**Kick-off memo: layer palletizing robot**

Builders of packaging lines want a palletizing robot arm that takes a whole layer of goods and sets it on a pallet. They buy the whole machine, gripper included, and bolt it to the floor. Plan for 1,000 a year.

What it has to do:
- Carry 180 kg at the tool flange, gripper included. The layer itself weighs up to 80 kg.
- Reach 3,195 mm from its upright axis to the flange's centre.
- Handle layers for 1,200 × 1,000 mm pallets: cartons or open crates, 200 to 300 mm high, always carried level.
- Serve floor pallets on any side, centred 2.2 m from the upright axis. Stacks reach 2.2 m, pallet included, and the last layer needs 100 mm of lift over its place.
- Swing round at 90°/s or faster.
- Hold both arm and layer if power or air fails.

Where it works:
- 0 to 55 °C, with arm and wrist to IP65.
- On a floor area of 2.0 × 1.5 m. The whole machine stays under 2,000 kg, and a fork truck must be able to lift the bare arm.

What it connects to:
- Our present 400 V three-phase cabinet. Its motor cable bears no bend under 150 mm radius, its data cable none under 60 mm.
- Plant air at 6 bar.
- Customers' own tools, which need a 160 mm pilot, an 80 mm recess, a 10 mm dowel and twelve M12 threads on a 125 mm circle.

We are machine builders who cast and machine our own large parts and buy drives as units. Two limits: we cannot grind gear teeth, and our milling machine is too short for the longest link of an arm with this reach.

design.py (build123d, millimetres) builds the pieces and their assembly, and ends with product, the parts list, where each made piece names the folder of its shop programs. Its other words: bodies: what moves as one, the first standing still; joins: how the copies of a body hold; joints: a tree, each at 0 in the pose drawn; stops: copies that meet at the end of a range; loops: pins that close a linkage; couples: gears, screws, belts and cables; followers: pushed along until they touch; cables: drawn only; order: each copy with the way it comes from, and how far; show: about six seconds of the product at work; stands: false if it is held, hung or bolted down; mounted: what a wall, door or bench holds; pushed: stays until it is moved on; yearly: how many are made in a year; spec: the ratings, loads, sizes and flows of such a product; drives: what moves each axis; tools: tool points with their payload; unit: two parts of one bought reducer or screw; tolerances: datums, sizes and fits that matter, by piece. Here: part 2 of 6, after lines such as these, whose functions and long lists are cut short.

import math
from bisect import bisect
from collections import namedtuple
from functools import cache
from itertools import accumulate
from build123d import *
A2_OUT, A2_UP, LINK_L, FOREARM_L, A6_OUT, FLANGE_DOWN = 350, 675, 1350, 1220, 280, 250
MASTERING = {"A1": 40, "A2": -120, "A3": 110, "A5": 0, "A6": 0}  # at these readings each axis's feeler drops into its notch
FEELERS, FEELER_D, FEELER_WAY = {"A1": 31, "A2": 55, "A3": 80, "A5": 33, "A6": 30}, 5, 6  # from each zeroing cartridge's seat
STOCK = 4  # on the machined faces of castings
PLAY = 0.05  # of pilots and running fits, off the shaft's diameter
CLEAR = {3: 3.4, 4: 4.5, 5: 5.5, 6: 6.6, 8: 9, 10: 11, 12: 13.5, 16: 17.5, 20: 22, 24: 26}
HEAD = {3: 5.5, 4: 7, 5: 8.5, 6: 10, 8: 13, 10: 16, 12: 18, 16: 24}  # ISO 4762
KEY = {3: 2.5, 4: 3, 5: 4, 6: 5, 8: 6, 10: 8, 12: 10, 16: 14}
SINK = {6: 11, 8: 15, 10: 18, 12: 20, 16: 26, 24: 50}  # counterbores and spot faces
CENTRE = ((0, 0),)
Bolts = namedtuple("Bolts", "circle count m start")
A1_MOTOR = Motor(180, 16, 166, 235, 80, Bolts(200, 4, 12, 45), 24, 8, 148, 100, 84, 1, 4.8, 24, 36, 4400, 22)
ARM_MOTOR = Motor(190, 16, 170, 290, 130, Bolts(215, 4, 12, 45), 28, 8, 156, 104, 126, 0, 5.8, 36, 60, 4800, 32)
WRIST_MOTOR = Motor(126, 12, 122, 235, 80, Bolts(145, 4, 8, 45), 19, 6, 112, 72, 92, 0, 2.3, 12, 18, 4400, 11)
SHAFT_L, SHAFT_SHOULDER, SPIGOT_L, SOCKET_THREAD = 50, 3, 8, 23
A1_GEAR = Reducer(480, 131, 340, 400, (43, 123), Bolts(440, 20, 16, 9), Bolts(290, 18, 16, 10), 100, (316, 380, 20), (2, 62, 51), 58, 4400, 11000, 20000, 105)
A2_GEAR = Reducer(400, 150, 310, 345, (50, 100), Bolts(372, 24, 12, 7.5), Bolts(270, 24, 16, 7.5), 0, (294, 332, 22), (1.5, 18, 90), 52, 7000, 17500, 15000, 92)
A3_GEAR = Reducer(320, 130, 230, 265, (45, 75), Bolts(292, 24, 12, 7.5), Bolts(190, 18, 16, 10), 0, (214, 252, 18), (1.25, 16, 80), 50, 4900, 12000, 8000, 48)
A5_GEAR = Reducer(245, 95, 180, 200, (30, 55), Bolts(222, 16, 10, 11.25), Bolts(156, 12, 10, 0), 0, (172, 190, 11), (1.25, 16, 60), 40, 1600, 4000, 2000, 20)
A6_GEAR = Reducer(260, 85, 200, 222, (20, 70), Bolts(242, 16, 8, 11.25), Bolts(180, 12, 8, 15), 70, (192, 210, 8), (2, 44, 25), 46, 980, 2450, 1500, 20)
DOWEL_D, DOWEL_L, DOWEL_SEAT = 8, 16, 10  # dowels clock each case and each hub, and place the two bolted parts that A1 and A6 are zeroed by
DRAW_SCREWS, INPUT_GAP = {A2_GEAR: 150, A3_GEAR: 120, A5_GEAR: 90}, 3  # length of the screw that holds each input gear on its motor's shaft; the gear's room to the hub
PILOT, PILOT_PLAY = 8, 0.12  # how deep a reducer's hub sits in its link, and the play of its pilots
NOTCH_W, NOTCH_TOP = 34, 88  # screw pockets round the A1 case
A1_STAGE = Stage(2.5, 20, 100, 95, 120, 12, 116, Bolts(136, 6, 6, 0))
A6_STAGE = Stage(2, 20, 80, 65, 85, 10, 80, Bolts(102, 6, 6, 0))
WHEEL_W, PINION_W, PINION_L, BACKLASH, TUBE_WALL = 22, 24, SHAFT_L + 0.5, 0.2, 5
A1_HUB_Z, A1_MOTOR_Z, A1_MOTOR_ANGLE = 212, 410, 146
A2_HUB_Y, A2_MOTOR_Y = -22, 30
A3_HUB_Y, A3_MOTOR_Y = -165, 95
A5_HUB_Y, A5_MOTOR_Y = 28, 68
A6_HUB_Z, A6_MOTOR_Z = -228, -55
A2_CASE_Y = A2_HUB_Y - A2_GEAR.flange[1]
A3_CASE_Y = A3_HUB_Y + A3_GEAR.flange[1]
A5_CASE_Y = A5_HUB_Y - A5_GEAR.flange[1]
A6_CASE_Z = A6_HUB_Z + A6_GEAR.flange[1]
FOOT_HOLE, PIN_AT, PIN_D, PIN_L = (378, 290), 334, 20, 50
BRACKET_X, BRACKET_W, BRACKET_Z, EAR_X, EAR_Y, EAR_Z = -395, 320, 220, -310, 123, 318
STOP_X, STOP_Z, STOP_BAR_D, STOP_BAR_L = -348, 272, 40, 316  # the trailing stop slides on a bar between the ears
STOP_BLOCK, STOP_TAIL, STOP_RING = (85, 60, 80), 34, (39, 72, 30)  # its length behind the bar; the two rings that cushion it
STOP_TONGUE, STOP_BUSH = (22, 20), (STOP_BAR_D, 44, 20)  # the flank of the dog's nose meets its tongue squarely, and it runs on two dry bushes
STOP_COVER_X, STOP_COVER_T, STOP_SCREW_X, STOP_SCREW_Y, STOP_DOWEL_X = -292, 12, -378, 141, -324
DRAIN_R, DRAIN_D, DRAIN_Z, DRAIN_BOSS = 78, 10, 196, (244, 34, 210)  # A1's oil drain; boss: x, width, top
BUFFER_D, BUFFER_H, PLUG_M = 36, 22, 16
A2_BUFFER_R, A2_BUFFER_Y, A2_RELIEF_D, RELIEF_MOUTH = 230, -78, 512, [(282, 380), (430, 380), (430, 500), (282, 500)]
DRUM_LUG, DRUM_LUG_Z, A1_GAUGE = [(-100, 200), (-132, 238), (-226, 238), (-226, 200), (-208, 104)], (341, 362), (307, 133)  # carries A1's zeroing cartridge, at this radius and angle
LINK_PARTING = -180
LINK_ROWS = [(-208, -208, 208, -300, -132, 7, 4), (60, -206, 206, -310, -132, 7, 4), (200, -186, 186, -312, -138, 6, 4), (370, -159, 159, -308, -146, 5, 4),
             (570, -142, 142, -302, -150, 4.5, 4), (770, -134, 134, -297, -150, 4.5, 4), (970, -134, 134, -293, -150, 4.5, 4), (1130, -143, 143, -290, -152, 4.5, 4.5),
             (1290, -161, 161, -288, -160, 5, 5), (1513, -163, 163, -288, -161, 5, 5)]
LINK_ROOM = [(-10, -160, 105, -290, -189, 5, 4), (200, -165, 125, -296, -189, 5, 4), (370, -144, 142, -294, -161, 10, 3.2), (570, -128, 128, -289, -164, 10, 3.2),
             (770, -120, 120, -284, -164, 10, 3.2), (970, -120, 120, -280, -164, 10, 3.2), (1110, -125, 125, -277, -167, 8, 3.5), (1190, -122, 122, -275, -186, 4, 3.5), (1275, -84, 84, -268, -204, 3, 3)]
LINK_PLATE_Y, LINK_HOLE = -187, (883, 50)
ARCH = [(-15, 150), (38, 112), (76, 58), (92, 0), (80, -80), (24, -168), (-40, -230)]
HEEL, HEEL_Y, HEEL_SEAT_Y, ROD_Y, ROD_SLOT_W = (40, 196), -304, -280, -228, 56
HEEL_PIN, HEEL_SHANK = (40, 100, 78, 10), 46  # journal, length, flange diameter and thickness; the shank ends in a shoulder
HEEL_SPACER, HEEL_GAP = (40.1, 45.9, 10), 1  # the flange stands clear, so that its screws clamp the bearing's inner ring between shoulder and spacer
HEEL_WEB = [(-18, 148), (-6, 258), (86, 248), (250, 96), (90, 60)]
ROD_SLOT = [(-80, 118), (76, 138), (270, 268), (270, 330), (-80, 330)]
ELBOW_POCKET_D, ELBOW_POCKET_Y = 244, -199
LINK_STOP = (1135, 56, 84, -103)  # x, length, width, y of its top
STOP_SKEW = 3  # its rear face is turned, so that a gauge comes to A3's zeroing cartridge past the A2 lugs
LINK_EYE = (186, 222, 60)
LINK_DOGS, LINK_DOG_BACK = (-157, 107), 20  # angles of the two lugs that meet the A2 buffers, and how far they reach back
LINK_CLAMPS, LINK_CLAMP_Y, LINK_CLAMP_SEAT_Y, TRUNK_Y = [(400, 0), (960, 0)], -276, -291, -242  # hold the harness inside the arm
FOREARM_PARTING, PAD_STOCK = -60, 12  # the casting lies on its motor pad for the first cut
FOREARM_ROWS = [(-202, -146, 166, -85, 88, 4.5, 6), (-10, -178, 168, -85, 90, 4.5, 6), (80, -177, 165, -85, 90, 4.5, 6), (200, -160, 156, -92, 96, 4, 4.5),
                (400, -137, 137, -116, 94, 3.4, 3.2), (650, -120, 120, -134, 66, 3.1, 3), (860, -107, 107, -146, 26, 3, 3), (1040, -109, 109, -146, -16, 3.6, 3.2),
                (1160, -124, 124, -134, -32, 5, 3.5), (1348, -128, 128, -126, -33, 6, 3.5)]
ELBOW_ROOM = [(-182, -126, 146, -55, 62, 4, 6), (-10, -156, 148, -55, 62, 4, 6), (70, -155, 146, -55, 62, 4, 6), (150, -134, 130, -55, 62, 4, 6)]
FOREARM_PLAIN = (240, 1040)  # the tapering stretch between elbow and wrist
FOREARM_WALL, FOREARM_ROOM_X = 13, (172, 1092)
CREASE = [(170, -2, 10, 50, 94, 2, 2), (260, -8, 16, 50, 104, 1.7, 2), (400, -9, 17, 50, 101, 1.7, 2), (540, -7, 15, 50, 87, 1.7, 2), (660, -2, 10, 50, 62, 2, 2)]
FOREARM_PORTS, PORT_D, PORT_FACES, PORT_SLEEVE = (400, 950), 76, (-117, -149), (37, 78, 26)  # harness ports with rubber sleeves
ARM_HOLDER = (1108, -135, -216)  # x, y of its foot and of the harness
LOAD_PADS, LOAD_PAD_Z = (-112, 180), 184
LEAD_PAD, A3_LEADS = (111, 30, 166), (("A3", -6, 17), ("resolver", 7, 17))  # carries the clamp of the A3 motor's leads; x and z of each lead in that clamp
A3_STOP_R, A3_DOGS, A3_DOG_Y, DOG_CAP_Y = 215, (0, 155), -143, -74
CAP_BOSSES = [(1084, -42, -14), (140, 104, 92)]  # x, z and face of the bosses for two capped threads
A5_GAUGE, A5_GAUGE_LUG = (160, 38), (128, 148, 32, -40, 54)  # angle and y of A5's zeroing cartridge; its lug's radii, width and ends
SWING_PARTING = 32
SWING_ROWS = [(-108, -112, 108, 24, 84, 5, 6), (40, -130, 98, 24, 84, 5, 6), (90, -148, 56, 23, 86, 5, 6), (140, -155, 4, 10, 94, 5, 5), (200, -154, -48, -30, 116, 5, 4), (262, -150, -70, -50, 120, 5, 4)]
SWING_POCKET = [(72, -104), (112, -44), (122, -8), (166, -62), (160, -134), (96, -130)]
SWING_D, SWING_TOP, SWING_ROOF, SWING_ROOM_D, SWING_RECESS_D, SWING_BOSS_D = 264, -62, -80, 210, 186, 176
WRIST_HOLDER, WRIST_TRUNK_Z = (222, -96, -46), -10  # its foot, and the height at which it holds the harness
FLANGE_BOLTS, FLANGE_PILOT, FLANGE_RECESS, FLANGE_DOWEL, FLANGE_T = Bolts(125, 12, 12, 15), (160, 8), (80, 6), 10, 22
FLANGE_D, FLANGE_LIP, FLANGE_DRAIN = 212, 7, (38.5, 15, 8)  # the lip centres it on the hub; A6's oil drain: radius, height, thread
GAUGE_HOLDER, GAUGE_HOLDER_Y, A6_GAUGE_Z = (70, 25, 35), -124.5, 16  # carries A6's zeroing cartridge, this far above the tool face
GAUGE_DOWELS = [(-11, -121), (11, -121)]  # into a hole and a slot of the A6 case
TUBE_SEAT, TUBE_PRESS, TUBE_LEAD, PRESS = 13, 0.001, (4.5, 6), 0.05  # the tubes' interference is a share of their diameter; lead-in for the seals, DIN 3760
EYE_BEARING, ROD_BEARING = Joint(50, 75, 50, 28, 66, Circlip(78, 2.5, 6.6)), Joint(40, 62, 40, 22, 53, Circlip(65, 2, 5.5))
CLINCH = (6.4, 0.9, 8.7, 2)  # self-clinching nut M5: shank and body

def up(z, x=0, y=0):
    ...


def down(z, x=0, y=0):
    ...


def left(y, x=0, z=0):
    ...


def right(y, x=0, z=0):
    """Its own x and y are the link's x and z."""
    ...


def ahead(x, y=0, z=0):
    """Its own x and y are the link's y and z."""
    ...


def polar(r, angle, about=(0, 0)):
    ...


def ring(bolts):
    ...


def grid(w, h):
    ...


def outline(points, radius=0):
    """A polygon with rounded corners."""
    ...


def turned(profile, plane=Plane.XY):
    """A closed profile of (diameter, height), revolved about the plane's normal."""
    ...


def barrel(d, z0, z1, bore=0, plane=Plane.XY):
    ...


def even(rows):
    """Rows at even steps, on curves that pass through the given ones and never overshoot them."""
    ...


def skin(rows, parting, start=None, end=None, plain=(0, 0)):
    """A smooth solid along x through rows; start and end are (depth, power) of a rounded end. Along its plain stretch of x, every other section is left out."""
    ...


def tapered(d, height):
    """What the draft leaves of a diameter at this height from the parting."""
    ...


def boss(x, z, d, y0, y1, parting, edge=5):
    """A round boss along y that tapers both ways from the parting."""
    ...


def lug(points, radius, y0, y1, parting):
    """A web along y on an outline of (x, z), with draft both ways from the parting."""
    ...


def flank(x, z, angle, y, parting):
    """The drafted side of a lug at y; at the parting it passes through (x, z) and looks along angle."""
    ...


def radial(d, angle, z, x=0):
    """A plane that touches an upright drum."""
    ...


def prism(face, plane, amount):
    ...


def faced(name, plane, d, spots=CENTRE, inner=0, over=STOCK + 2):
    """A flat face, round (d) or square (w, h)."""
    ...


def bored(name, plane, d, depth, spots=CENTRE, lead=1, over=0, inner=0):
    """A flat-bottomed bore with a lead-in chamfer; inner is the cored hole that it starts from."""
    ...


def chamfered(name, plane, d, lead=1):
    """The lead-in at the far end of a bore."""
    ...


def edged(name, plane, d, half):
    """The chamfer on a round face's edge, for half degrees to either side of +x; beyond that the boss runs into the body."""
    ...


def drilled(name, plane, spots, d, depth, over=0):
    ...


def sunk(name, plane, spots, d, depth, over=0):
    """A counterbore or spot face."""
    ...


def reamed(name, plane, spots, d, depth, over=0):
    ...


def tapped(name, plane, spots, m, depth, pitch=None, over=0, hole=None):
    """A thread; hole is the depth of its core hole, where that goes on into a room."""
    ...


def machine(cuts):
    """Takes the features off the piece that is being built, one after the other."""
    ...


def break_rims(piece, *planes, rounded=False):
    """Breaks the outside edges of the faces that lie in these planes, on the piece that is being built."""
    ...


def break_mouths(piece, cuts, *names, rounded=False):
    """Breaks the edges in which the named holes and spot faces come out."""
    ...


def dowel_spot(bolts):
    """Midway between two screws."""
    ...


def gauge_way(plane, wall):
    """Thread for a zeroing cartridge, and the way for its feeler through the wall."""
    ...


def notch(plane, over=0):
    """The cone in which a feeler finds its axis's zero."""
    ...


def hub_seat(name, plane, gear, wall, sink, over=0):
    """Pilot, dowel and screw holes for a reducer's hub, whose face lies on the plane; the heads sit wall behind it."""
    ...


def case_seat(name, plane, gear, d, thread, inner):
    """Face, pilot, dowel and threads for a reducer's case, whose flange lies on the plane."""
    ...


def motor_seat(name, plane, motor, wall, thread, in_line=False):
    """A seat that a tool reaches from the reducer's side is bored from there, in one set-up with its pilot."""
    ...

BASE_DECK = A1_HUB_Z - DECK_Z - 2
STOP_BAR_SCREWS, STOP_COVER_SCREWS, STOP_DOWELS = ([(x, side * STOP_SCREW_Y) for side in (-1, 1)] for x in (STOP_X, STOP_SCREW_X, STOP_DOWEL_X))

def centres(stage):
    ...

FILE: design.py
# ================================================================ link arm
def dog(r0, r1, width, angle, back=0):
    """The outline of a radial stop lug, which may reach back through an angle."""
    low, high = sorted((angle, angle + back))
    side = lambda r, a, v: polar(v, a + 90, polar(r, a))
    inner, outer = ([polar(r, (low + high) / 2)] * bool(back) for r in (r0, r1))
    return [side(r0, low, -width / 2), side(r1, low, -width / 2), *outer, side(r1, high, width / 2), side(r0, high, width / 2), *inner]


def link_outside():
    with BuildPart() as link:
        add(skin(LINK_ROWS, LINK_PARTING, start=(208, 7), end=(163, 6)))
        add(lug(HEEL_WEB, 44, HEEL_Y, -140, LINK_PARTING))
        with BuildSketch(right(LINK_PLATE_Y)):  # arch over the shoulder, behind which the balancer's rod passes
            with BuildLine():
                Spline(*ARCH)
                Polyline(ARCH[-1], (-260, ARCH[-1][1]), (-260, 300), (-60, 300), (-40, 190), ARCH[0])
            make_face()
        extrude(amount=150, mode=Mode.SUBTRACT)
        add(boss(0, 0, A2_GEAR.d + 14, LINK_PARTING + 2, A2_CASE_Y + STOCK, LINK_PARTING, 0))
        add(boss(LINK_L, 0, A3_GEAR.hub + 44, LINK_PARTING, A3_HUB_Y + PILOT + STOCK, LINK_PARTING, 0))
        for angle, back in zip(LINK_DOGS, (-LINK_DOG_BACK, LINK_DOG_BACK)):
            add(lug(dog(185, A2_BUFFER_R + 21, 46, angle, back), 6, LINK_PLATE_Y + 1, A2_CASE_Y - 6, LINK_PARTING))
            add(lug(dog(A2_BUFFER_R - 21, A2_BUFFER_R + 19, 42, angle, back), 6, A2_CASE_Y - 6, A2_BUFFER_Y + 20, A2_CASE_Y - 6))
        x, long, wide, top = LINK_STOP
        add(lug([(x + u + v * math.tan(math.radians(STOP_SKEW)) * (u < 0), v) for u, v in grid(long, wide)], 8, -160, top, -160))
        x, z, d = LINK_EYE
        add(lug([(x - 60, z - 50), (x - d / 2, z + d / 2), (x + d / 2, z + d / 2), (x + 50, z - 60)], 24, LINK_PARTING - 10, -146, LINK_PARTING))
    return link.part


def link_rooms():
    slot = prism(outline(ROD_SLOT, 20), right(ROD_Y + ROD_SLOT_W / 2), ROD_SLOT_W)
    return [skin(LINK_ROOM, -225), slot, boss(LINK_L, 0, ELBOW_POCKET_D, -320, ELBOW_POCKET_Y, -320, 8), boss(LINK_HOLE[0], 0, LINK_HOLE[1], -175, -120, -120, 0),
            boss(0, 0, A2_GEAR.body - 2 * STOCK, A2_HUB_Y - A2_GEAR.long - 3, -100, A2_CASE_Y, 0)]


def link_pads():
    """Seats for the harness clamps, on the inside of the outer wall."""
    return [boss(x, z, 32, y, LINK_CLAMP_Y, y, 0) for (x, z), y in zip(LINK_CLAMPS, (LINK_ROOM[2][3] - 4, LINK_ROOM[5][3] - 4))]


A3_WALL = A3_HUB_Y - ELBOW_POCKET_Y - 2
HEEL_SEAT, HEEL_BOLTS, LINK_PLUGS = right(HEEL_SEAT_Y, *HEEL), Bolts(62, 2, 8, 0), [(-120, 0), (-20, -110)]
HEEL_CHEEK = right(ROD_Y + ROD_BEARING.wide / 2 + HEEL_SPACER[2], *HEEL)  # the spacer's seat, sunk into the inner cheek
LINK_GATE = faced("gate", ahead(LINK_ROWS[-1][0] - 3, LINK_PARTING - 20), (76, 80), over=8)  # a flat where the metal came in
LINK_CUTS = [
    LINK_GATE,
    *case_seat("A2", left(A2_CASE_Y), A2_GEAR, A2_GEAR.d + 14, 26, A2_GEAR.body - 2 * STOCK - 6),
    faced("A3 face", left(A3_HUB_Y + PILOT, LINK_L), A3_GEAR.hub + 48),
    edged("A3 rim", left(A3_HUB_Y + PILOT, LINK_L), tapered(A3_GEAR.hub + 44, A3_HUB_Y + PILOT - LINK_PARTING), 120),
    *hub_seat("A3", left(A3_HUB_Y, LINK_L), A3_GEAR, A3_WALL, 4),
    faced("heel pin recess", HEEL_SEAT, HEEL_PIN[2] + 2, over=HEEL_SEAT_Y - HEEL_Y + 2),
    bored("outer heel pin seat", HEEL_SEAT, HEEL_SHANK, HEEL_CHEEK.origin.Y - HEEL_SEAT_Y),
    bored("inner heel pin seat", HEEL_CHEEK, HEEL_PIN[0], HEEL_SEAT_Y + HEEL_PIN[1] + 1 - HEEL_CHEEK.origin.Y, lead=0),
    tapped("heel pin screws", HEEL_SEAT, ring(HEEL_BOLTS), HEEL_BOLTS.m, ROD_Y - ROD_SLOT_W / 2 - HEEL_SEAT_Y + 3),
    tapped("oil plugs", right(LINK_PLATE_Y), LINK_PLUGS, PLUG_M, 19, 1.5),
    sunk("clamp screw seats", right(LINK_CLAMP_SEAT_Y), LINK_CLAMPS, 20, 0, over=18),
    drilled("clamp screws", right(LINK_CLAMP_SEAT_Y), LINK_CLAMPS, CLEAR[8], LINK_CLAMP_Y - LINK_CLAMP_SEAT_Y + 1),
]
A3_BUFFERS = [flank(LINK_STOP[0], side * LINK_STOP[2] / 2, side * 90, LINK_STOP[3] - 20, -160) for side in (-1, 1)]
A3_GAUGE_SEAT = flank(*polar(FEELERS["A3"] * math.tan(math.radians(STOP_SKEW)), 90 - STOP_SKEW, (LINK_STOP[0] - LINK_STOP[1] / 2, 0)), 180 - STOP_SKEW, LINK_STOP[3] - 9, -160)
# small holes that screw it to the machine's table
LINK_TOOLING = [drilled("tooling holes", left(-146), [(LINK_EYE[0], -LINK_EYE[1])], 9, 50, over=1), drilled("drain", right(-297), [(LINK_HOLE[0], 0)], 9, 22)]
LINK_JIG = [drilled("lifting eye", left(-146), [(LINK_EYE[0], -LINK_EYE[1])], 22, 50, over=1), *(tapped("buffer", plane, CENTRE, 10, 18) for plane in A3_BUFFERS), *gauge_way(A3_GAUGE_SEAT, LINK_STOP[1])]


def make_link_arm():
    with BuildPart() as link:
        add(link_outside())
        for room in link_rooms():
            add(room, mode=Mode.SUBTRACT)
        add(link_pads())
        machine(LINK_TOOLING + LINK_CUTS + LINK_JIG)
        break_rims(link, left(A2_CASE_Y))
        break_mouths(link, LINK_TOOLING + LINK_CUTS + LINK_JIG, "drain", "A3 face", "heel pin recess", "oil plugs", "clamp screw seats", "lifting eye")
    return link.part


# ================================================================ forearm
def forearm_outside():
    with BuildPart() as arm:
        add(skin(FOREARM_ROWS, FOREARM_PARTING, start=(112, 4.5), end=(128, 5), plain=FOREARM_PLAIN))
        add(boss(0, 0, A3_GEAR.d + 4, A3_CASE_Y - STOCK, FOREARM_PARTING - 4, FOREARM_PARTING, 0))
        add(lug(grid(ARM_MOTOR.flange + 18, ARM_MOTOR.flange + 18), 26, 50, A3_MOTOR_Y + PAD_STOCK, 50))
        add(boss(FOREARM_L, 0, A5_GEAR.d + 3, FOREARM_PARTING + 4, A5_CASE_Y + STOCK, FOREARM_PARTING, 0))
        add(skin(CREASE, 55))
        add([lug([(x - 44, 135), (x - 22, LOAD_PAD_Z), (x + 22, LOAD_PAD_Z), (x + 44, 135)], 6, FOREARM_PARTING - 16, -10, FOREARM_PARTING) for x in LOAD_PADS])
        x, y, z = LEAD_PAD
        add(lug([(x - 34, 135), (x - 18, z), (x + 18, z), (x + 34, 135)], 4, FOREARM_PARTING - 10, y + 14, FOREARM_PARTING))
        add([lug(dog(A3_STOP_R - 25, A3_STOP_R + 23, 46, angle), 6, A3_DOG_Y, FOREARM_PARTING + 14, FOREARM_PARTING) for angle in A3_DOGS])
        add(lug(dog(150, A3_STOP_R, 40, A3_DOGS[1]), 6, A3_CASE_Y + 8, FOREARM_PARTING + 30, FOREARM_PARTING))
        add([boss(x, z, 34, y - 32, y, y - 32, 3) for x, z, y in CAP_BOSSES])
        r0, r1, wide, y0, y1 = A5_GAUGE_LUG
        add(lug([(FOREARM_L + x, z) for x, z in dog(r0, r1, wide, A5_GAUGE[0])], 4, y0, y1, y0))
    return arm.part


def forearm_rooms():
    first, last = FOREARM_ROOM_X
    rows = [(x, z0 + FOREARM_WALL, z1 - FOREARM_WALL, y0 + FOREARM_WALL, y1 - FOREARM_WALL, *n) for x, z0, z1, y0, y1, *n in even(FOREARM_ROWS) if first < x < last - 40]
    rows = [(first, *rows[0][1:]), *rows[1:], (last, *rows[-1][1:4], rows[-1][4] - 14, *rows[-1][5:])]
    return [skin(ELBOW_ROOM, -30, start=(96, 4.5)), skin(rows, FOREARM_PARTING, plain=FOREARM_PLAIN), barrel(A3_GEAR.body - 2 * STOCK, -125, -50, plane=left(0)), barrel(ARM_MOTOR.spigot - 2 * STOCK, 50, 130, plane=left(0)),
            *(barrel(PORT_D, -180, -65, plane=left(0, x)) for x in FOREARM_PORTS), boss(FOREARM_L, 0, A5_GEAR.body - 2 * STOCK, -102, 0, A5_CASE_Y, 12)]


FOREARM_PLUGS = [left(80, -132, 20), left(76, 0, -124), right(-122, FOREARM_L, 45), right(-122, FOREARM_L, -45)]
ARM_HOLDER_FACE = right(ARM_HOLDER[1], ARM_HOLDER[0])
FOREARM_GATE = faced("gate", ahead(FOREARM_ROWS[-1][0] - 2, FOREARM_PARTING - 12), (76, 80), over=8)  # a flat where the metal came in
FOREARM_CUTS = [
    FOREARM_GATE,
    *case_seat("A3", right(A3_CASE_Y), A3_GEAR, A3_GEAR.d + 6, 23, A3_GEAR.body - 2 * STOCK),
    faced("A3 motor face", left(A3_MOTOR_Y), 280, inner=ARM_MOTOR.spigot - 2 * STOCK, over=PAD_STOCK + 1),
    *motor_seat("A3", left(A3_MOTOR_Y), ARM_MOTOR, A3_MOTOR_Y - ELBOW_ROOM[0][4] + 1, 22, in_line=True),
    *case_seat("A5", left(A5_CASE_Y, FOREARM_L), A5_GEAR, A5_GEAR.d + 5, 22, A5_GEAR.body - 2 * STOCK - 8),
    edged("A5 rim", left(A5_CASE_Y, FOREARM_L), tapered(A5_GEAR.d + 3, A5_CASE_Y - FOREARM_PARTING), 140),
    *(cut for plane in FOREARM_PLUGS for cut in (sunk("oil plug face", plane, CENTRE, 26, 0, over=10), tapped("oil plug", plane, CENTRE, PLUG_M, 12, 1.5, hole=26))),
    sunk("harness holder face", ARM_HOLDER_FACE, CENTRE, 32, 0, over=8),
    tapped("harness holder", ARM_HOLDER_FACE, CENTRE, 12, 21),
    *(tapped("capped thread", left(y, x, z), CENTRE, 10, 14, over=1) for x, z, y in CAP_BOSSES),
]
# small holes that screw it to the machine's table
FOREARM_TOOLING = [drilled("lifting holes", right(FOREARM_PARTING - 16), [(x, LOAD_PAD_Z - 12) for x in LOAD_PADS], 9, 72, over=1), drilled("tooling hole", left(4), [(FOREARM_PORTS[1], 0)], 6.6, 26, over=8)]
A5_GAUGE_SEAT = flank(*polar(A5_GAUGE_LUG[1], A5_GAUGE[0], (FOREARM_L, 0)), *A5_GAUGE, A5_GAUGE_LUG[3])
LEAD_SEAT = flank(LEAD_PAD[0], LEAD_PAD[2], 90, LEAD_PAD[1], FOREARM_PARTING)
DOG_CAP_SEAT = flank(*polar(A3_STOP_R + 23, A3_DOGS[1]), A3_DOGS[1], DOG_CAP_Y, FOREARM_PARTING)
FOREARM_JIG = [tapped("zeroing cartridge", A5_GAUGE_SEAT, CENTRE, 10, 18), tapped("capped thread", DOG_CAP_SEAT, CENTRE, 10, 14), tapped("lead clamp", LEAD_SEAT, CENTRE, 8, 14)]


def make_forearm():
    with BuildPart() as arm:
        add(forearm_outside())
        for room in forearm_rooms():
            add(room, mode=Mode.SUBTRACT)
        machine(FOREARM_TOOLING + FOREARM_CUTS + FOREARM_JIG)
        break_rims(arm, right(A3_CASE_Y), left(A3_MOTOR_Y))
        break_mouths(arm, FOREARM_TOOLING + FOREARM_CUTS, "lifting holes", "tooling hole", "A5 case face", "oil plug face", "harness holder face")
    return arm.part


# ================================================================ swing frame
A6_MOTOR_FACE, WRIST_HOLDER_FACE = up(A6_MOTOR_Z, A6_OUT, centres(A6_STAGE)), up(WRIST_HOLDER[2], *WRIST_HOLDER[:2])


def swing_outside():
    with BuildPart() as frame:
        add(barrel(SWING_D, A6_CASE_Z - STOCK, SWING_TOP, plane=up(0, A6_OUT)))
        fillet(frame.edges().sort_by(Axis.Z)[-1], 14)
        add(skin(SWING_ROWS, SWING_PARTING, start=(108, 7)))
        add(turned([(0, -146), (80, -146), (SWING_BOSS_D - 40, -122), (SWING_BOSS_D, -84), (SWING_BOSS_D, A6_MOTOR_Z + STOCK), (0, A6_MOTOR_Z + STOCK)], up(0, A6_OUT, centres(A6_STAGE))))
        add(barrel(30, SWING_ROOF + 2 - WRIST_HOLDER[2], STOCK, plane=WRIST_HOLDER_FACE))
        add(boss(0, 0, A5_GEAR.hub + 26, A5_HUB_Y - PILOT - STOCK, SWING_PARTING - 2, SWING_PARTING, 0))
    return frame.part


def swing_rooms():
    at = up(0, A6_OUT)
    room = barrel(SWING_ROOM_D, A6_CASE_Z - 30, SWING_ROOF, plane=at).fuse(barrel(WRIST_MOTOR.spigot - 2 * STOCK, -126, A6_MOTOR_Z + 30, plane=up(0, A6_OUT, centres(A6_STAGE))),
                                                                              barrel(A6_STAGE.tube + 1, SWING_ROOF - 5, A6_MOTOR_Z + 30, plane=at))
    pocket = lug(SWING_POCKET, 10, -60, 58, -60) - barrel(SWING_D + 2, -200, 0, plane=at)
    return [room, pocket, barrel(WRIST_MOTOR.spigot - 2 * STOCK, 0, 110, plane=left(0)), boss(0, 0, SWING_RECESS_D - 2 * STOCK, A5_MOTOR_Y + STOCK, 100, 100, 0)]


A5_WALL = 29
SWING_PLUGS = [(A6_OUT + 66, -42), (A6_OUT - 6, -78)]
SWING_CUTS = [
    *case_seat("A6", down(A6_CASE_Z, A6_OUT), A6_GEAR, SWING_D + 6, 18, SWING_ROOM_D),
    bored("A6 seal seat", down(SWING_ROOF, A6_OUT), A6_STAGE.seal, A6_STAGE.seal_w, inner=A6_STAGE.tube + 1),
    faced("A6 motor face", A6_MOTOR_FACE, SWING_BOSS_D + 4, inner=WRIST_MOTOR.spigot - 2 * STOCK, over=14),
    *motor_seat("A6", A6_MOTOR_FACE, WRIST_MOTOR, A6_MOTOR_Z - SWING_ROOF, 16),
    faced("A5 face", right(A5_HUB_Y - PILOT), A5_GEAR.hub + 30, inner=WRIST_MOTOR.spigot - 2 * STOCK),
    faced("A5 motor recess", left(A5_MOTOR_Y), SWING_RECESS_D, inner=WRIST_MOTOR.spigot - 2 * STOCK, over=24),
    *hub_seat("A5", right(A5_HUB_Y), A5_GEAR, A5_WALL, A5_MOTOR_Y - A5_HUB_Y - A5_WALL, WRIST_MOTOR.spigot - 2 * STOCK),
    *motor_seat("A5", left(A5_MOTOR_Y), WRIST_MOTOR, A5_MOTOR_Y - A5_HUB_Y, 18, in_line=True),
    tapped("oil plugs", up(SWING_TOP), SWING_PLUGS, PLUG_M, 21, 1.5),
    sunk("harness holder face", WRIST_HOLDER_FACE, CENTRE, 32, 0, over=STOCK + 1),
    tapped("harness holder", WRIST_HOLDER_FACE, CENTRE, 12, 21),
]
SWING_JIG = [notch(Plane(Rot(0, -MASTERING["A5"], 0) * Pos(-FOREARM_L, 0, 0) * A5_GAUGE_SEAT.offset(-FEELERS["A5"] - 5).location), over=1)]


def make_swing_frame():
    with BuildPart() as frame:
        add(swing_outside())
        for room in swing_rooms():
            add(room, mode=Mode.SUBTRACT)
        machine(SWING_CUTS + SWING_JIG)
        break_rims(frame, down(A6_CASE_Z), right(A5_HUB_Y - PILOT), A6_MOTOR_FACE)
        break_mouths(frame, SWING_CUTS, "A5 motor recess", rounded=True)
    return frame.part


# ================================================================ servo motors: z = 0 is the flange's face, the shaft points to -z, the sockets lie toward +x
STACK_FROM, HEAD_L, BEARING_W, BEARING_AT = 44, 16, 14, 6
SHAFT_SEAL, SHAFT_SEAL_AT = (12, 7), -2  # DIN 3760, ahead of the front bearing: its diameter over the shaft's, and its width


def motor_section(m, less=0):
    """The body's square, with a flute at each corner for the screws."""
    flute = HEAD[m.bolts.m] + 7
    face = outline(grid(m.body - less, m.body - less))
    for u, v in ring(m.bolts._replace(circle=m.bolts.circle + 2 * flute - HEAD[m.bolts.m] - 4)):
        face -= Face(Wire.make_circle(flute + less / 2, up(0, u, v)))
    return face.faces()[0]


def motor_seam(m):
    return STACK_FROM + m.stack + HEAD_L + 6 + BEARING_W + 2


def bearing_size(m):
    """Bore and outside diameter of the rotor's two ball bearings."""
    return 5 * math.ceil((m.shaft + 4) / 5), {19: 47, 24: 55, 28: 62}[m.shaft]


def motor_sockets(m):
    """Where the power plug and the resolver plug screw on: they look to one side, or toward the flange."""
    if not m.plugs:
        return [Plane((m.body / 2 + 20, side * 20, m.long - 60), z_dir=(0, 0, -1)) for side in (-1, 1)]
    return [Plane((m.body / 2 + 20, m.plugs * 18, m.long - back), z_dir=(0, m.plugs, 0)) for back in (68, 30)]


@cache
def make_motor_housing(m):
    seam, (bore, outside) = motor_seam(m), bearing_size(m)
    with BuildPart() as housing:
        add(prism(outline(grid(m.flange, m.flange), m.flange / 8), Plane.XY, m.plate))
        add(prism(motor_section(m), up(m.plate), seam - m.plate))
        add(turned([(0, 0), (0, -SPIGOT_L), (m.spigot - 2, -SPIGOT_L), (m.spigot - PLAY, 1 - SPIGOT_L), (m.spigot - PLAY, 0)]))
        wall, seal = seam - BEARING_W - 2, bore + SHAFT_SEAL[0]
        add(turned([(0, -SPIGOT_L), (m.spigot - 16, -SPIGOT_L), (m.spigot - 16, SHAFT_SEAL_AT), (seal, SHAFT_SEAL_AT), (seal, BEARING_AT - 1), (bore + 4, BEARING_AT - 1), (bore + 4, BEARING_AT),
                    (outside, BEARING_AT), (outside, 22), (m.stator, 22), (m.stator, wall), (outside, wall), (outside, seam - 2), (bore + 6, seam - 2), (bore + 6, seam), (0, seam)]), mode=Mode.SUBTRACT)
        add(barrel(m.spigot + 14, 0, 2.2, m.spigot + 6), mode=Mode.SUBTRACT)  # O-ring groove
        with Locations(*ring(m.bolts)):
            Cylinder(CLEAR[m.bolts.m] / 2, 2 * m.plate, mode=Mode.SUBTRACT)
    return housing.part


@cache
def make_motor_cover(m):
    seam = motor_seam(m)
    with BuildPart() as cover:
        add(prism(motor_section(m, 1), up(seam), m.long - 26 - seam))
        add(prism(motor_section(m, m.body / 8), up(m.long - 26), 16))
        add(turned([(0, m.long - 10), (m.body / 4, m.long - 10), (m.body / 4 - 3, m.long - 3), (m.body / 4 - 9, m.long), (0, m.long)]))
        for plane in motor_sockets(m):
            with Locations(plane.origin - Vector(10, 0, 0) - plane.z_dir * (18 if m.plugs else 15)):
                Box(52, 36, 30)
            add(barrel(SOCKET_THREAD, 0, 12, plane=plane))
        add(prism(motor_section(m), Plane.XY, seam), mode=Mode.SUBTRACT)
        add(turned([(0, seam), (m.stator - 8, seam), (m.stator - 8, m.long - 32), (m.gap - 20, m.long - 32), (m.gap - 20, m.long - 14), (0, m.long - 14)]), mode=Mode.SUBTRACT)
    return cover.part


@cache
def make_motor_stator(m):
    with BuildPart() as stator:
        with BuildSketch(up(STACK_FROM)):
            Circle(m.stator / 2)
            Circle(m.gap / 2 + 0.5, mode=Mode.SUBTRACT)
            with PolarLocations((m.gap + m.stator) / 4 - 2.5, 12):
                Rectangle((m.stator - m.gap) / 2 - 9, m.gap / 8, mode=Mode.SUBTRACT)
        extrude(amount=m.stack)
    return stator.part


@cache
def make_motor_winding(m):
    with BuildPart() as winding:
        for z in (STACK_FROM - HEAD_L, STACK_FROM + m.stack):
            add(barrel(m.stator - 8, z, z + HEAD_L, m.gap + 3))
        with BuildSketch(up(STACK_FROM)):
            with PolarLocations((m.gap + m.stator) / 4 - 2.5, 12):
                Rectangle((m.stator - m.gap) / 2 - 9, m.gap / 8)
        extrude(amount=m.stack)
    return winding.part

@cache
def make_motor_rotor(m):
    """Shaft with its key, magnet drum and resolver rotor."""
    seam, journal, end = motor_seam(m), bearing_size(m)[0] - PLAY, -SHAFT_SHOULDER - SHAFT_L
    wall = seam - BEARING_W - 2
    with BuildPart() as rotor:
        add(turned([(0, end), (m.shaft - 1.5, end), (m.shaft - 0.02, end + 0.8), (m.shaft - 0.02, -SHAFT_SHOULDER), (journal, -SHAFT_SHOULDER), (journal, BEARING_AT + BEARING_W + PLAY),
                    (journal + 6, BEARING_AT + BEARING_W + PLAY), (journal + 6, STACK_FROM), (m.gap - 0.5, STACK_FROM), (m.gap - 0.5, STACK_FROM + m.stack), (journal + 6, STACK_FROM + m.stack),
                    (journal + 6, wall - PLAY), (journal, wall - PLAY), (journal, m.long - 31), (m.gap - 45, m.long - 31), (m.gap - 45, m.long - 16), (0, m.long - 16)]))
        with BuildSketch(ahead(m.shaft / 2 - 2, 0, end + SHAFT_L / 2)):
            SlotOverall(SHAFT_L - 10, m.key - PLAY, rotation=90)
        extrude(amount=2 + 0.375 * m.key)
        add(barrel(end_screw(m), end, end + 22), mode=Mode.SUBTRACT)
    return rotor.part


def end_screw(m):
    return 8 if m.shaft > 20 else 6


@cache
def make_motor_bearing(m):
    with BuildPart() as bearing:
        bore, outside = bearing_size(m)
        add(barrel(outside, 0, BEARING_W, bore))
        for z in (0, BEARING_W - 0.6):
            add(barrel(outside - 7, z, z + 0.6, bore + 7), mode=Mode.SUBTRACT)
    return bearing.part


def make_motor_shaft_seal(m):
    bore = bearing_size(m)[0]
    return make_ring(bore, bore + SHAFT_SEAL[0], SHAFT_SEAL[1])


@cache
def make_motor_brake(m):
    """Spring-applied brake: coil body, armature and back plate, with the friction disc's room between them."""
    seam, top, bore = motor_seam(m), m.long - 33, bearing_size(m)[0]
    with BuildPart() as brake:
        add(turned([(bore + 6, seam), (m.stator - 8, seam), (m.stator - 8, top), (bore + 6, top), (bore + 6, top - 4), (m.stator - 24, top - 4), (m.stator - 24, top - 10), (bore + 6, top - 10)]))
    return brake.part


@cache
def make_motor_brake_disc(m):
    with BuildPart() as disc:
        add(barrel(m.stator - 28, m.long - 42.8, m.long - 37.2, bearing_size(m)[0] - PLAY))
    return disc.part


@cache
def make_motor_resolver(m):
    with BuildPart() as resolver:
        add(barrel(m.gap - 20, m.long - 31, m.long - 16, m.gap - 44))
    return resolver.part


@cache
def make_motor_o_ring(m):
    with BuildPart() as seal:
        with Locations((0, 0, 1.1)):
            Torus(m.spigot / 2 + 5, 1.35)
    return seal.part


@cache
def make_round_plug(long):
    """M23 plug with its coupling nut."""
    with BuildPart() as plug:
        add(turned([(SOCKET_THREAD, 1), (28, 1), (28, 20), (24, 21), (24, long - 18), (26, long - 18), (26, long - 6), (18, long), (0, long), (0, 13), (SOCKET_THREAD, 13)]))
    return plug.part


POWER_PLUG_L, RESOLVER_PLUG_L = 72, 58


# ================================================================ cycloidal reducers: z = 0 is the hub's face
Layers = namedtuple("Layers", "plate disc hold top race rim pin crank_at room sun")
ECCENTRIC = 1.5
HUB_DRIVEN = (A2_GEAR, A5_GEAR)  # their motors stand on the hub's side
CASE_NOTCHES = {A2_GEAR: (90 + MASTERING["A2"], 62), A3_GEAR: (180 - MASTERING["A3"], 50)}  # angle and height of the zero notch on the case's rim
SEAL_CORD, SEAL_GROOVE, SEAL_AT = 2, (2.8, 1.5), 4  # O-rings that keep the oil in: groove width and depth, place on the case's pilot
HUB_SEALS = {A1_GEAR: 200, A2_GEAR: 200, A5_GEAR: 110, A6_GEAR: 90}  # their bores, on the faces of the open hubs


def layers(g):
    """Heights and radii inside a reducer."""
    plate, disc = round(max(2.2 * g.hub_bolts.m, 0.3 * g.long)), round(0.14 * g.long)
    hold, pin = plate + 2 * disc + 3, round(g.hub / 40)
    module, sun, crank = g.teeth
    rim = g.hub / 2 - 2.3 - pin / 2 - ECCENTRIC
    inner, crank_at = module * sun / 2 + 1 if g.bore else g.hub / 10, module * (sun + crank) / 2
    return Layers(plate, disc, hold, hold + g.bearing[2] + round(0.08 * g.long), round(0.09 * g.long), rim, pin, crank_at, min(crank_at - inner, rim - crank_at), module * sun / 2)


def ratio(g):
    """Turns of the input for one of the joint, counted from the side that carries the motor."""
    return round(g.teeth[2] / g.teeth[1] * g.pins + (g not in HUB_DRIVEN), 2)


def dowel_slot(bolts, z0, z1):
    """It is long toward the axis, so that the dowel clocks and the pilot centres."""
    x, y = dowel_spot(bolts)
    return prism(outline(grid(DOWEL_D + 2, DOWEL_D + 0.02), DOWEL_D / 2 - 1), Plane((x, y, z0), x_dir=(x, y, 0), z_dir=(0, 0, 1)), z1 - z0)


def three(g, start=0):
    return ring(Bolts(2 * layers(g).crank_at, 3, 0, start))


def middle_d(g):
    """The bore through hub and discs."""
    k = layers(g)
    return 2 * k.sun - 2 if g.bore else 2 * k.sun + 4


@cache
def make_reducer_case(g):
    k, start, (z0, z1), (_, race_d, wide) = layers(g), PILOT + 4, g.flange, g.bearing
    with BuildPart() as case:
        add(turned([(race_d, start), (g.body, start), (g.body, z0), (g.d - 3, z0), (g.d, z0 + 1.5), (g.d, z1), (g.body - PILOT_PLAY, z1), (g.body - PILOT_PLAY, g.long - 1), (g.body - 2, g.long), (g.hub + 2, g.long),
                    (g.hub + 2, k.hold + wide), (race_d, k.hold + wide), (race_d, k.hold), (g.hub - 4, k.hold), (g.hub - 4, k.plate), (race_d, k.plate)]))
        with BuildSketch(up(k.plate + 1)):  # ring pins
            with PolarLocations(g.hub / 2 - 2, g.pins):
                Circle(k.pin / 2)
        extrude(amount=k.hold - k.plate - 2)
        with Locations(up((z0 + z1) / 2)):
            with Locations(*ring(g.case_bolts)):
                Cylinder(CLEAR[g.case_bolts.m] / 2, z1 - z0, mode=Mode.SUBTRACT)
        add(barrel(g.body, z1 + SEAL_AT - SEAL_GROOVE[0] / 2, z1 + SEAL_AT + SEAL_GROOVE[0] / 2, g.body - 2 * SEAL_GROOVE[1]), mode=Mode.SUBTRACT)
        add(dowel_slot(g.case_bolts, z1 - DOWEL_L + DOWEL_SEAT - 1, z1), mode=Mode.SUBTRACT)
        if g in CASE_NOTCHES:
            machine([notch(radial(g.d, *CASE_NOTCHES[g]))])
        if g == A6_GEAR:
            with BuildSketch(up(z0)):
                with Locations(GAUGE_DOWELS[0]):
                    Circle(DOWEL_D / 2 + 0.01)
                with Locations(GAUGE_DOWELS[1]):
                    SlotOverall(DOWEL_D + 2, DOWEL_D + 0.02)
            extrude(amount=DOWEL_L - DOWEL_SEAT + 1, mode=Mode.SUBTRACT)
        if g == A1_GEAR:
            with BuildSketch(up(z0)):
                with PolarLocations(g.d / 2, g.case_bolts.count, g.case_bolts.start):
                    RectangleRounded(g.d - g.body - 8, NOTCH_W, 6)
            extrude(amount=NOTCH_TOP - z0, mode=Mode.SUBTRACT)
    return case.part


# the oil's way to the drains in the base and in the tool flange
HUB_DRAINS = {A1_GEAR: barrel(DRAIN_D, 0, layers(A1_GEAR).plate, plane=up(0, DRAIN_R)), A6_GEAR: barrel(2 * FLANGE_DRAIN[0] + 7, 0, 3)}


def hub_thread(g):
    return 2 * g.hub_bolts.m


@cache
def make_reducer_hub(g):
    """The carrier: output flange, three posts and the holding flange."""
    k, seat, wide, middle = layers(g), g.bearing[0] - PLAY, g.bearing[2], middle_d(g)
    mouth = g.bore or (0 if g == A3_GEAR else middle + 14)
    floor = k.plate - k.race
    step = floor + INPUT_GAP * (g in HUB_DRIVEN)
    with BuildPart() as hub:
        add(turned([(mouth, 0), (g.hub - 2, 0), (g.hub - PILOT_PLAY, 1), (g.hub - PILOT_PLAY, k.plate - wide - PLAY), (seat, k.plate - wide - PLAY), (seat, k.plate), (middle, k.plate), (middle, step), (mouth, step)]))
        add(turned([(middle, k.hold), (seat, k.hold), (seat, k.hold + wide + PLAY), (g.hub - 1, k.hold + wide + PLAY), (g.hub - 1, k.top), (middle, k.top)]))
        add([barrel(1.2 * k.room, k.plate, k.hold, plane=up(0, *at)) for at in three(g, 60)])
        for at in three(g):
            add([barrel(k.room, floor, k.hold + k.race, plane=up(0, *at)), barrel(0.7 * k.room, k.hold, k.top, plane=up(0, *at))], mode=Mode.SUBTRACT)
        if g.bore:
            add([barrel(middle + 8, z, z + k.race) for z in (floor, k.hold)], mode=Mode.SUBTRACT)
        add(dowel_slot(g.hub_bolts, 0, DOWEL_L - DOWEL_SEAT + 1), mode=Mode.SUBTRACT)
        if g in HUB_DRAINS:
            add(HUB_DRAINS[g], mode=Mode.SUBTRACT)
        if g in HUB_SEALS:
            add(barrel(HUB_SEALS[g] + SEAL_CORD + SEAL_GROOVE[0], 0, SEAL_GROOVE[1], HUB_SEALS[g] + SEAL_CORD - SEAL_GROOVE[0]), mode=Mode.SUBTRACT)
        add([barrel(g.hub_bolts.m, 0, hub_thread(g), plane=up(0, *at)) for at in ring(g.hub_bolts)], mode=Mode.SUBTRACT)
    return hub.part


@cache
def make_reducer_disc(g):
    """One lobe fewer than the ring has pins; the lobes are drawn short of the pins."""
    k = layers(g)
    with BuildPart() as disc:
        with BuildSketch():
            Circle(k.rim)
            with PolarLocations(k.rim + k.pin / 3, g.pins - 1):
                Circle(0.75 * k.pin, mode=Mode.SUBTRACT)
            Circle(middle_d(g) / 2 + ECCENTRIC + 0.5, mode=Mode.SUBTRACT)
            with Locations(*three(g)):
                Circle(0.55 * k.room, mode=Mode.SUBTRACT)
            with Locations(*three(g, 60)):
                Circle(0.6 * k.room + ECCENTRIC + 0.5, mode=Mode.SUBTRACT)
        extrude(amount=k.disc)
    return disc.part


def disc_places(g):
    k = layers(g)
    return [Pos(ECCENTRIC, 0, k.plate + 1), Pos(-ECCENTRIC, 0, k.plate + 2 + k.disc)]


@cache
def make_reducer_crank(g):
    """Crankshaft with two opposed eccentrics and its spur gear, whose teeth are left off."""
    k, end = layers(g), g.long - 2
    with BuildPart() as crank:
        add(barrel(0.6 * k.room, k.plate - k.race, end))
        add([barrel(0.85 * k.room, 0, k.disc).moved(place) for place in disc_places(g)])
        add(barrel(2 * (k.crank_at - k.sun) - 0.6, k.top + 1, end))
    return crank.part


@cache
def make_needle_bearing(g):
    k = layers(g)
    with BuildPart() as bearing:
        add(barrel(1.1 * k.room, 0, k.disc, 0.85 * k.room))
    return bearing.part


def needle_bearing_places(g):
    return [Pos(*at) * place for at in three(g) for place in disc_places(g)]


@cache
def make_crank_bearing(g):
    k = layers(g)
    with BuildPart() as bearing:
        add(barrel(k.room, 0, k.race, 0.6 * k.room))
    return bearing.part


def crank_bearing_places(g):
    k = layers(g)
    return [Pos(*at, z) for z in (k.plate - k.race, k.hold) for at in three(g)]


@cache
def make_main_bearing(g):
    with BuildPart() as bearing:
        add(barrel(g.bearing[1], 0, g.bearing[2], g.bearing[0]))
    return bearing.part


def pair_places(g, wide):
    """Two bearings, one on each side of the discs."""
    k = layers(g)
    return [Pos(0, 0, k.plate - wide), Pos(0, 0, k.hold)]


@cache
def make_reducer_seal(g):
    """Its lip is drawn as moulded, smaller than the hub."""
    outside, z = g.bearing[1], PILOT + 4
    lip = g.hub - 0.12 * min(outside - g.hub, 22)
    with BuildPart() as seal:
        add(turned([(outside, z), (outside, z + 5), (g.hub + 1, z + 5), (lip, z + 3.5), (lip, z + 2.5), (g.hub + 1, z)]))
    return seal.part


def case_seal_bore(g):
    return g.body - SEAL_GROOVE[1] - SEAL_CORD


def keyway_depth(m):
    """From the axis, DIN 6885."""
    return m.shaft / 2 + {6: 2.8, 8: 3.3}[m.key]


def keyway(m, z0, z1):
    return prism(outline(grid(keyway_depth(m), m.key)), up(z0, keyway_depth(m) / 2), z1 - z0)


def draw_screw_seat(g, m, face):
    """The plane under the draw screw's head; the screw reaches two diameters into the motor's shaft."""
    far = SHAFT_SHOULDER + SHAFT_L + DRAW_SCREWS[g] - 2 * end_screw(m)
    return up(face + far) if g in HUB_DRIVEN else down(face - far)


@cache
def make_input_gear(g, m, face):
    """Input shaft of a solid reducer, keyed to a motor whose flange lies at z = face, and drawn on to that shaft's shoulder; its teeth are left off."""
    k, way, screw = layers(g), 1 if g in HUB_DRIVEN else -1, end_screw(m)
    start, seat = face + way * SHAFT_SHOULDER, face + way * (SHAFT_SHOULDER + SHAFT_L + 1)
    end, tip = (k.plate - k.race, g.long - 3) if g in HUB_DRIVEN else (seat - 7, k.top - 3)
    with BuildPart() as gear:
        add([barrel(m.shaft + 12, *sorted((start, end))), barrel(2 * k.sun, *sorted((end, tip)))])
        add([barrel(m.shaft, *sorted((start, seat))), keyway(m, *sorted((start, seat)))], mode=Mode.SUBTRACT)
        add([barrel(CLEAR[screw], *sorted((seat, tip))), barrel(SINK[screw], 0, 20, plane=draw_screw_seat(g, m, face))], mode=Mode.SUBTRACT)
    return gear.part


def sleeve_top(g):
    """Height of the face that carries the spur wheel."""
    return (A1_MOTOR_Z - A1_HUB_Z if g == A1_GEAR else A6_MOTOR_Z - A6_HUB_Z) - SHAFT_SHOULDER - SHAFT_L + 1


@cache
def make_centre_sleeve(g, s):
    """Input of a hollow reducer; the teeth that drive the crankshafts are left off."""
    k, top, d = layers(g), sleeve_top(g), s.sleeve - PLAY
    with BuildPart() as sleeve:
        add(turned([(g.bore, k.plate - k.race + 0.5), (d, k.plate - k.race + 0.5), (d, k.plate + PLAY), (d + 4, k.plate + PLAY), (d + 4, k.hold - PLAY), (d, k.hold - PLAY), (d, k.top + 1),
                    (2 * k.sun, k.top + 1), (2 * k.sun, top - 12), (s.bolts.circle + 18, top - 12), (s.bolts.circle + 18, top), (d, top), (d, top + 8), (g.bore, top + 8)]))
        add([barrel(s.bolts.m, top - 12, top, plane=up(0, *at)) for at in ring(s.bolts)], mode=Mode.SUBTRACT)
    return sleeve.part


@cache
def make_sleeve_bearing(g, s):
    with BuildPart() as bearing:
        add(barrel(middle_d(g) + 8, 0, layers(g).race, s.sleeve))
    return bearing.part


# ================================================================ spur stages of A1 and A6; the teeth stay as hobbed and hardened, and are not ground
def gear_outline(module, teeth, turn=0):
    """Involute teeth, 20 degrees; one stands on +x before the turn."""
    pitch = module * teeth / 2
    base, root, tip = pitch * math.cos(math.radians(20)), pitch - 1.25 * module, pitch + module
    involute = lambda r: math.degrees(math.tan(a := math.acos(min(base / r, 1))) - a)
    half = lambda r: math.degrees((math.pi * module - BACKLASH) / 4 / pitch) + involute(pitch) - involute(r)
    radii, edges = (max(base, root), (max(base, root) + tip) / 2, tip), []
    for k in range(teeth):
        at = turn + 360 * k / teeth
        rise, fall = ([polar(r, at + side * half(r)) for r in radii] for side in (-1, 1))
        edges += [Edge.make_three_point_arc(*rise), Edge.make_line(rise[2], fall[2]), Edge.make_three_point_arc(*fall[::-1])]
        feet = [polar(root, at + half(base if base > root else root)), polar(root, at + 360 / teeth - half(base if base > root else root))]
        edges.append(Edge.make_line(*feet))
        if base > root:
            edges += [Edge.make_line(fall[0], feet[0]), Edge.make_line(feet[1], polar(base, at + 360 / teeth - half(base)))]
    return Face(Wire(edges))


def wheel_cuts(s):
    return [drilled("screws", up(WHEEL_W), ring(s.bolts), CLEAR[s.bolts.m], WHEEL_W + 1), sunk("screw heads", up(WHEEL_W), ring(s.bolts), SINK[s.bolts.m], 7)]


def wheel(s):
    with BuildPart() as wheel:
        add(prism(gear_outline(s.module, s.wheel), Plane.XY, WHEEL_W))
        add(turned([(0, 0), (s.sleeve + 1, 0), (s.sleeve, 0.5), (s.sleeve, WHEEL_W - 0.5), (s.sleeve + 1, WHEEL_W), (0, WHEEL_W)]), mode=Mode.SUBTRACT)
        machine(wheel_cuts(s))
    return wheel.part


def pinion_hub(s):
    return s.module * (s.pinion - 2.5) - 1


def pinion(s, m):
    with BuildPart() as pinion:
        add(prism(gear_outline(s.module, s.pinion), Plane.XY, PINION_W))
        add(barrel(pinion_hub(s), PINION_W, PINION_L))
        add([turned([(0, 0), (m.shaft + 1, 0), (m.shaft, 0.5), (m.shaft, PINION_L - 0.5), (m.shaft + 1, PINION_L), (0, PINION_L)]), keyway(m, 0, PINION_L)], mode=Mode.SUBTRACT)
    return pinion.part


def make_a1_wheel():
    return wheel(A1_STAGE)


def make_a6_wheel():
    return wheel(A6_STAGE)


def make_a1_pinion():
    return pinion(A1_STAGE, A1_MOTOR)


def make_a6_pinion():
    return pinion(A6_STAGE, WRIST_MOTOR)


def tube_profile(s, long):
    d, seat, bore = s.tube - PLAY, round(s.tube * (1 + TUBE_PRESS), 2), s.tube - 2 * TUBE_WALL
    return [(bore, 0), (s.tube - 1, 0), (seat, 1), (seat, tube_grip(s)), (d, tube_grip(s) + 1), (d, long - TUBE_LEAD[1]), (round(d - TUBE_LEAD[0], 2), long), (bore, long)]


def tube_grip(s):
    return BASE_DECK - 6 if s == A1_STAGE else TUBE_SEAT


A1_TUBE_L, A6_TUBE_L = A1_MOTOR_Z + 6 - A1_HUB_Z + tube_grip(A1_STAGE), A6_MOTOR_Z - 3 - A6_HUB_Z + TUBE_SEAT


def make_a1_cable_tube():
    with BuildPart() as tube:
        add(turned(tube_profile(A1_STAGE, A1_TUBE_L)))
    return tube.part


def make_a6_cable_tube():
    with BuildPart() as tube:
        add(turned(tube_profile(A6_STAGE, A6_TUBE_L)))
    return tube.part


@cache
def make_tube_bush(s):
    """Rounds a tube's mouth for the cables; z = 0 is the tube's end."""
    bore = s.tube - 2 * TUBE_WALL
    with BuildPart() as bush:
        add(turned([(bore - 4, -12), (bore + 0.5, -12), (bore + 0.5, 0), (bore + 5, 0), (bore + 5, 3), (bore - 4, 3)]))
        fillet(bush.edges().group_by(Axis.Z)[-1].sort_by(SortBy.RADIUS)[0], 3)
    return bush.part


FLANGE_TOP, FLANGE_BORE = FLANGE_T + FLANGE_LIP, A6_STAGE.tube - 2 * TUBE_WALL
FLANGE_OUTSIDE = [(FLANGE_PILOT[0] - 2, 0), (FLANGE_PILOT[0] - PLAY, 1), (FLANGE_PILOT[0] - PLAY, FLANGE_PILOT[1]), (FLANGE_D - 1, FLANGE_PILOT[1]), (FLANGE_D, FLANGE_PILOT[1] + 0.5), (FLANGE_D, FLANGE_TOP)]
FLANGE_INSIDE = [(FLANGE_RECESS[0] + 2, 0), (FLANGE_RECESS[0], 1), FLANGE_RECESS, (FLANGE_BORE, FLANGE_RECESS[1]), (FLANGE_BORE, FLANGE_T - TUBE_SEAT), (A6_STAGE.tube, FLANGE_T - TUBE_SEAT),
                 (A6_STAGE.tube, FLANGE_T - 1), (A6_STAGE.tube + 2, FLANGE_T), (A6_GEAR.hub, FLANGE_T), (A6_GEAR.hub, FLANGE_TOP - 1), (A6_GEAR.hub + 2, FLANGE_TOP)]
FLANGE_CUTS = [tapped("tool screws", down(0), ring(FLANGE_BOLTS), FLANGE_BOLTS.m, FLANGE_T + 4), reamed("dowel", down(0), [(FLANGE_BOLTS.circle / 2, 0)], FLANGE_DOWEL, 10),
               drilled("hub screws", down(FLANGE_PILOT[1]), ring(A6_GEAR.hub_bolts), CLEAR[8], FLANGE_T), sunk("hub screw heads", down(FLANGE_PILOT[1]), ring(A6_GEAR.hub_bolts), SINK[8], 7),
               reamed("hub dowel", down(FLANGE_PILOT[1]), [dowel_spot(A6_GEAR.hub_bolts)], DOWEL_D, FLANGE_T - FLANGE_PILOT[1] + 1)]
A6_DRAIN = radial(FLANGE_D, 90, FLANGE_DRAIN[1])
FLANGE_JIG = [tapped("drain plug", A6_DRAIN, CENTRE, FLANGE_DRAIN[2], 13, 1, hole=FLANGE_D / 2 - FLANGE_DRAIN[0] - 1.5), drilled("oil drain", up(FLANGE_T), [(0, FLANGE_DRAIN[0])], 5, FLANGE_T - FLANGE_DRAIN[1]),
              notch(radial(FLANGE_D, -90 - MASTERING["A6"], A6_GAUGE_Z))]


def make_tool_flange():
    with BuildPart() as flange:
        add(turned(FLANGE_OUTSIDE + FLANGE_INSIDE[::-1]))
        machine(FLANGE_CUTS + FLANGE_JIG)
    return flange.part


GAUGE_HOLDER_Z = A6_GEAR.flange[0] - GAUGE_HOLDER[2]  # of its underside, from the hub's face
GAUGE_HOLDER_SCREWS = sorted(ring(A6_GEAR.case_bolts), key=lambda spot: spot[1])[:2]  # two of the case's screws hold it
A6_GAUGE_SEAT = right(-GAUGE_HOLDER[1] / 2, 0, A6_GAUGE_Z - FLANGE_T - GAUGE_HOLDER_Z)
GAUGE_HOLDER_TOP = up(GAUGE_HOLDER[2], 0, -GAUGE_HOLDER_Y)
GAUGE_HOLDER_JIG = [drilled("screws", GAUGE_HOLDER_TOP, GAUGE_HOLDER_SCREWS, CLEAR[8], GAUGE_HOLDER[2] + 1), reamed("dowels", GAUGE_HOLDER_TOP, GAUGE_DOWELS, DOWEL_D, DOWEL_SEAT),
                    *gauge_way(A6_GAUGE_SEAT, GAUGE_HOLDER[1])]


def make_gauge_holder():
    return flat_bar(GAUGE_HOLDER, GAUGE_HOLDER_JIG)


# ================================================================ standard parts
@cache
def make_cap_screw(m, long):
    with BuildPart() as screw:
        add(turned([(0, -long), (m - 1, -long), (m, 0.5 - long), (m, 0), (HEAD[m], 0), (HEAD[m], 0.9 * m), (HEAD[m] - 0.2 * m, m), (0, m)]))
        with BuildSketch(up(m)):
            RegularPolygon(KEY[m] / 2, 6, major_radius=False)
        extrude(amount=-0.55 * m, mode=Mode.SUBTRACT)
    return screw.part


def hexagon(across, z0, z1):
    return prism(outline(ring(Bolts(across / math.cos(math.pi / 6), 6, 0, 0))), up(z0), z1 - z0)


@cache
def make_hex_bolt(m, long, across, head):
    with BuildPart() as bolt:
        add([barrel(m, -long, 0), hexagon(across, 0, head)])
    return bolt.part


@cache
def make_nut(m, across, high):
    with BuildPart() as nut:
        add(hexagon(across, 0, high))
        add(barrel(m, 0, high), mode=Mode.SUBTRACT)
    return nut.part


@cache
def make_clinch_nut():
    shank, deep, body, high = CLINCH
    with BuildPart() as nut:
        add(turned([(5, -deep), (shank, -deep), (shank, 0), (body, 0), (body, high), (5, high)]))
    return nut.part


@cache
def make_ring(bore, outside, wide):
    """A washer, bush or shaft seal."""
    with BuildPart() as part:
        add(barrel(outside, 0, wide, bore))
    return part.part


@cache
def make_o_ring(bore, cord):
    with BuildPart() as seal:
        Torus((bore + cord) / 2, cord / 2)
    return seal.part


@cache
def make_dowel(d, long):
    with BuildPart() as pin:
        add(turned([(0, 0), (d - 1.5, 0), (d, 1.5), (d, long - 1.5), (d - 1.5, long), (0, long)]))
    return pin.part


def make_diamond_dowel():
    """Its shank is p6, and its head bears on two lands, toward +x and -x."""
    with BuildPart() as pin:
        add([make_dowel(DOWEL_D, DOWEL_L), barrel(DOWEL_D + 0.02, 2, DOWEL_SEAT)])
        with BuildSketch(up(DOWEL_SEAT)):
            Circle(DOWEL_D)
            Polygon(*((x * DOWEL_D / PIN_D, y * DOWEL_D / PIN_D) for x, y in PIN_DIAMOND), align=None, mode=Mode.SUBTRACT)
        extrude(amount=DOWEL_L, mode=Mode.SUBTRACT)
    return pin.part


@cache
def make_socket_plug(m):
    with BuildPart() as plug:
        add(barrel(m, -10.5, -0.5))
        add(hexagon(m / 2, -5.5, 0), mode=Mode.SUBTRACT)
    return plug.part


@cache
def make_buffer():
    with BuildPart() as buffer:
        add(turned([(0, -14), (10, -14), (10, 0), (BUFFER_D, 0), (BUFFER_D, BUFFER_H - 3), (BUFFER_D - 6, BUFFER_H), (0, BUFFER_H)]))
    return buffer.part


@cache
def make_cartridge(feeler=0):
    """A zeroing cartridge under its cap, with its sprung feeler drawn back, or a cap alone."""
    with BuildPart() as cartridge:
        add(turned([(0, -10), (10, -10), (10, 0), (22, 0), (22, 21), (18, 24), (0, 24)]))
        if feeler:
            add(turned([(0, -feeler), (FEELER_D, FEELER_D / 2 - feeler), (FEELER_D, -10), (0, -10)]))
    return cartridge.part


def make_link_plug():
    with BuildPart() as plug:
        add(turned([(0, -4), (LINK_HOLE[1] - 8, -4), (LINK_HOLE[1] - 8, -10), (LINK_HOLE[1] - 2, -10), (LINK_HOLE[1] - 1, 0), (LINK_HOLE[1] + 8, 0), (LINK_HOLE[1] + 6, 2), (0, 2)]))
    return plug.part


@cache
def make_shoulder_screw(d, long):
    """ISO 7379; z = 0 is the shoulder."""
    m, thread, head, high = {16: (12, 18, 24, 11)}[d]
    with BuildPart() as screw:
        add(turned([(0, -thread), (m, -thread), (m, 0), (d - PLAY, 0), (d - PLAY, long), (head, long), (head, long + high), (0, long + high)]))
        add(hexagon(d / 2, long + 0.4 * high, long + high), mode=Mode.SUBTRACT)
    return screw.part


# ================================================================ stops and pins at the base
# The dog carries the trailing stop along its bar until a ring and an ear stand behind it, at 186 degrees either way; the stop never leaves the dog's circle
STOP_TRAVEL = EAR_Y - STOP_RING[2] - STOP_BLOCK[1] / 2
STOP_HEAD = EAR_Z - 0.5 - STOP_Z  # above the bar; the cover keeps it from turning
STOP_EYE = (STOP_TAIL - STOP_BLOCK[0] / 2, STOP_BLOCK[2] - STOP_HEAD)
STOP_ENDS = [left(STOP_BLOCK[1] / 2, *STOP_EYE), right(-STOP_BLOCK[1] / 2, *STOP_EYE)]
STOP_CUTS = [bored("bush seat", STOP_ENDS[0], STOP_BUSH[1], STOP_BLOCK[1] + 1), chamfered("bush seat", STOP_ENDS[1], STOP_BUSH[1])]
STOP_BAR_JIG = [tapped("screws", up(STOP_BAR_D / 2), [(0, y) for _, y in STOP_BAR_SCREWS], 10, 22)]
STOP_COVER_JIG = [drilled("screws", up(STOP_COVER_T), STOP_BAR_SCREWS + STOP_COVER_SCREWS, CLEAR[10], STOP_COVER_T + 1), reamed("dowels", down(0), STOP_DOWELS, DOWEL_D + 0.03, DOWEL_L - DOWEL_SEAT + 0.5),  # blind, so that they keep the dowels in
                  notch(up(STOP_COVER_T, *polar(A1_GAUGE[0], A1_GAUGE[1] + MASTERING["A1"])))]
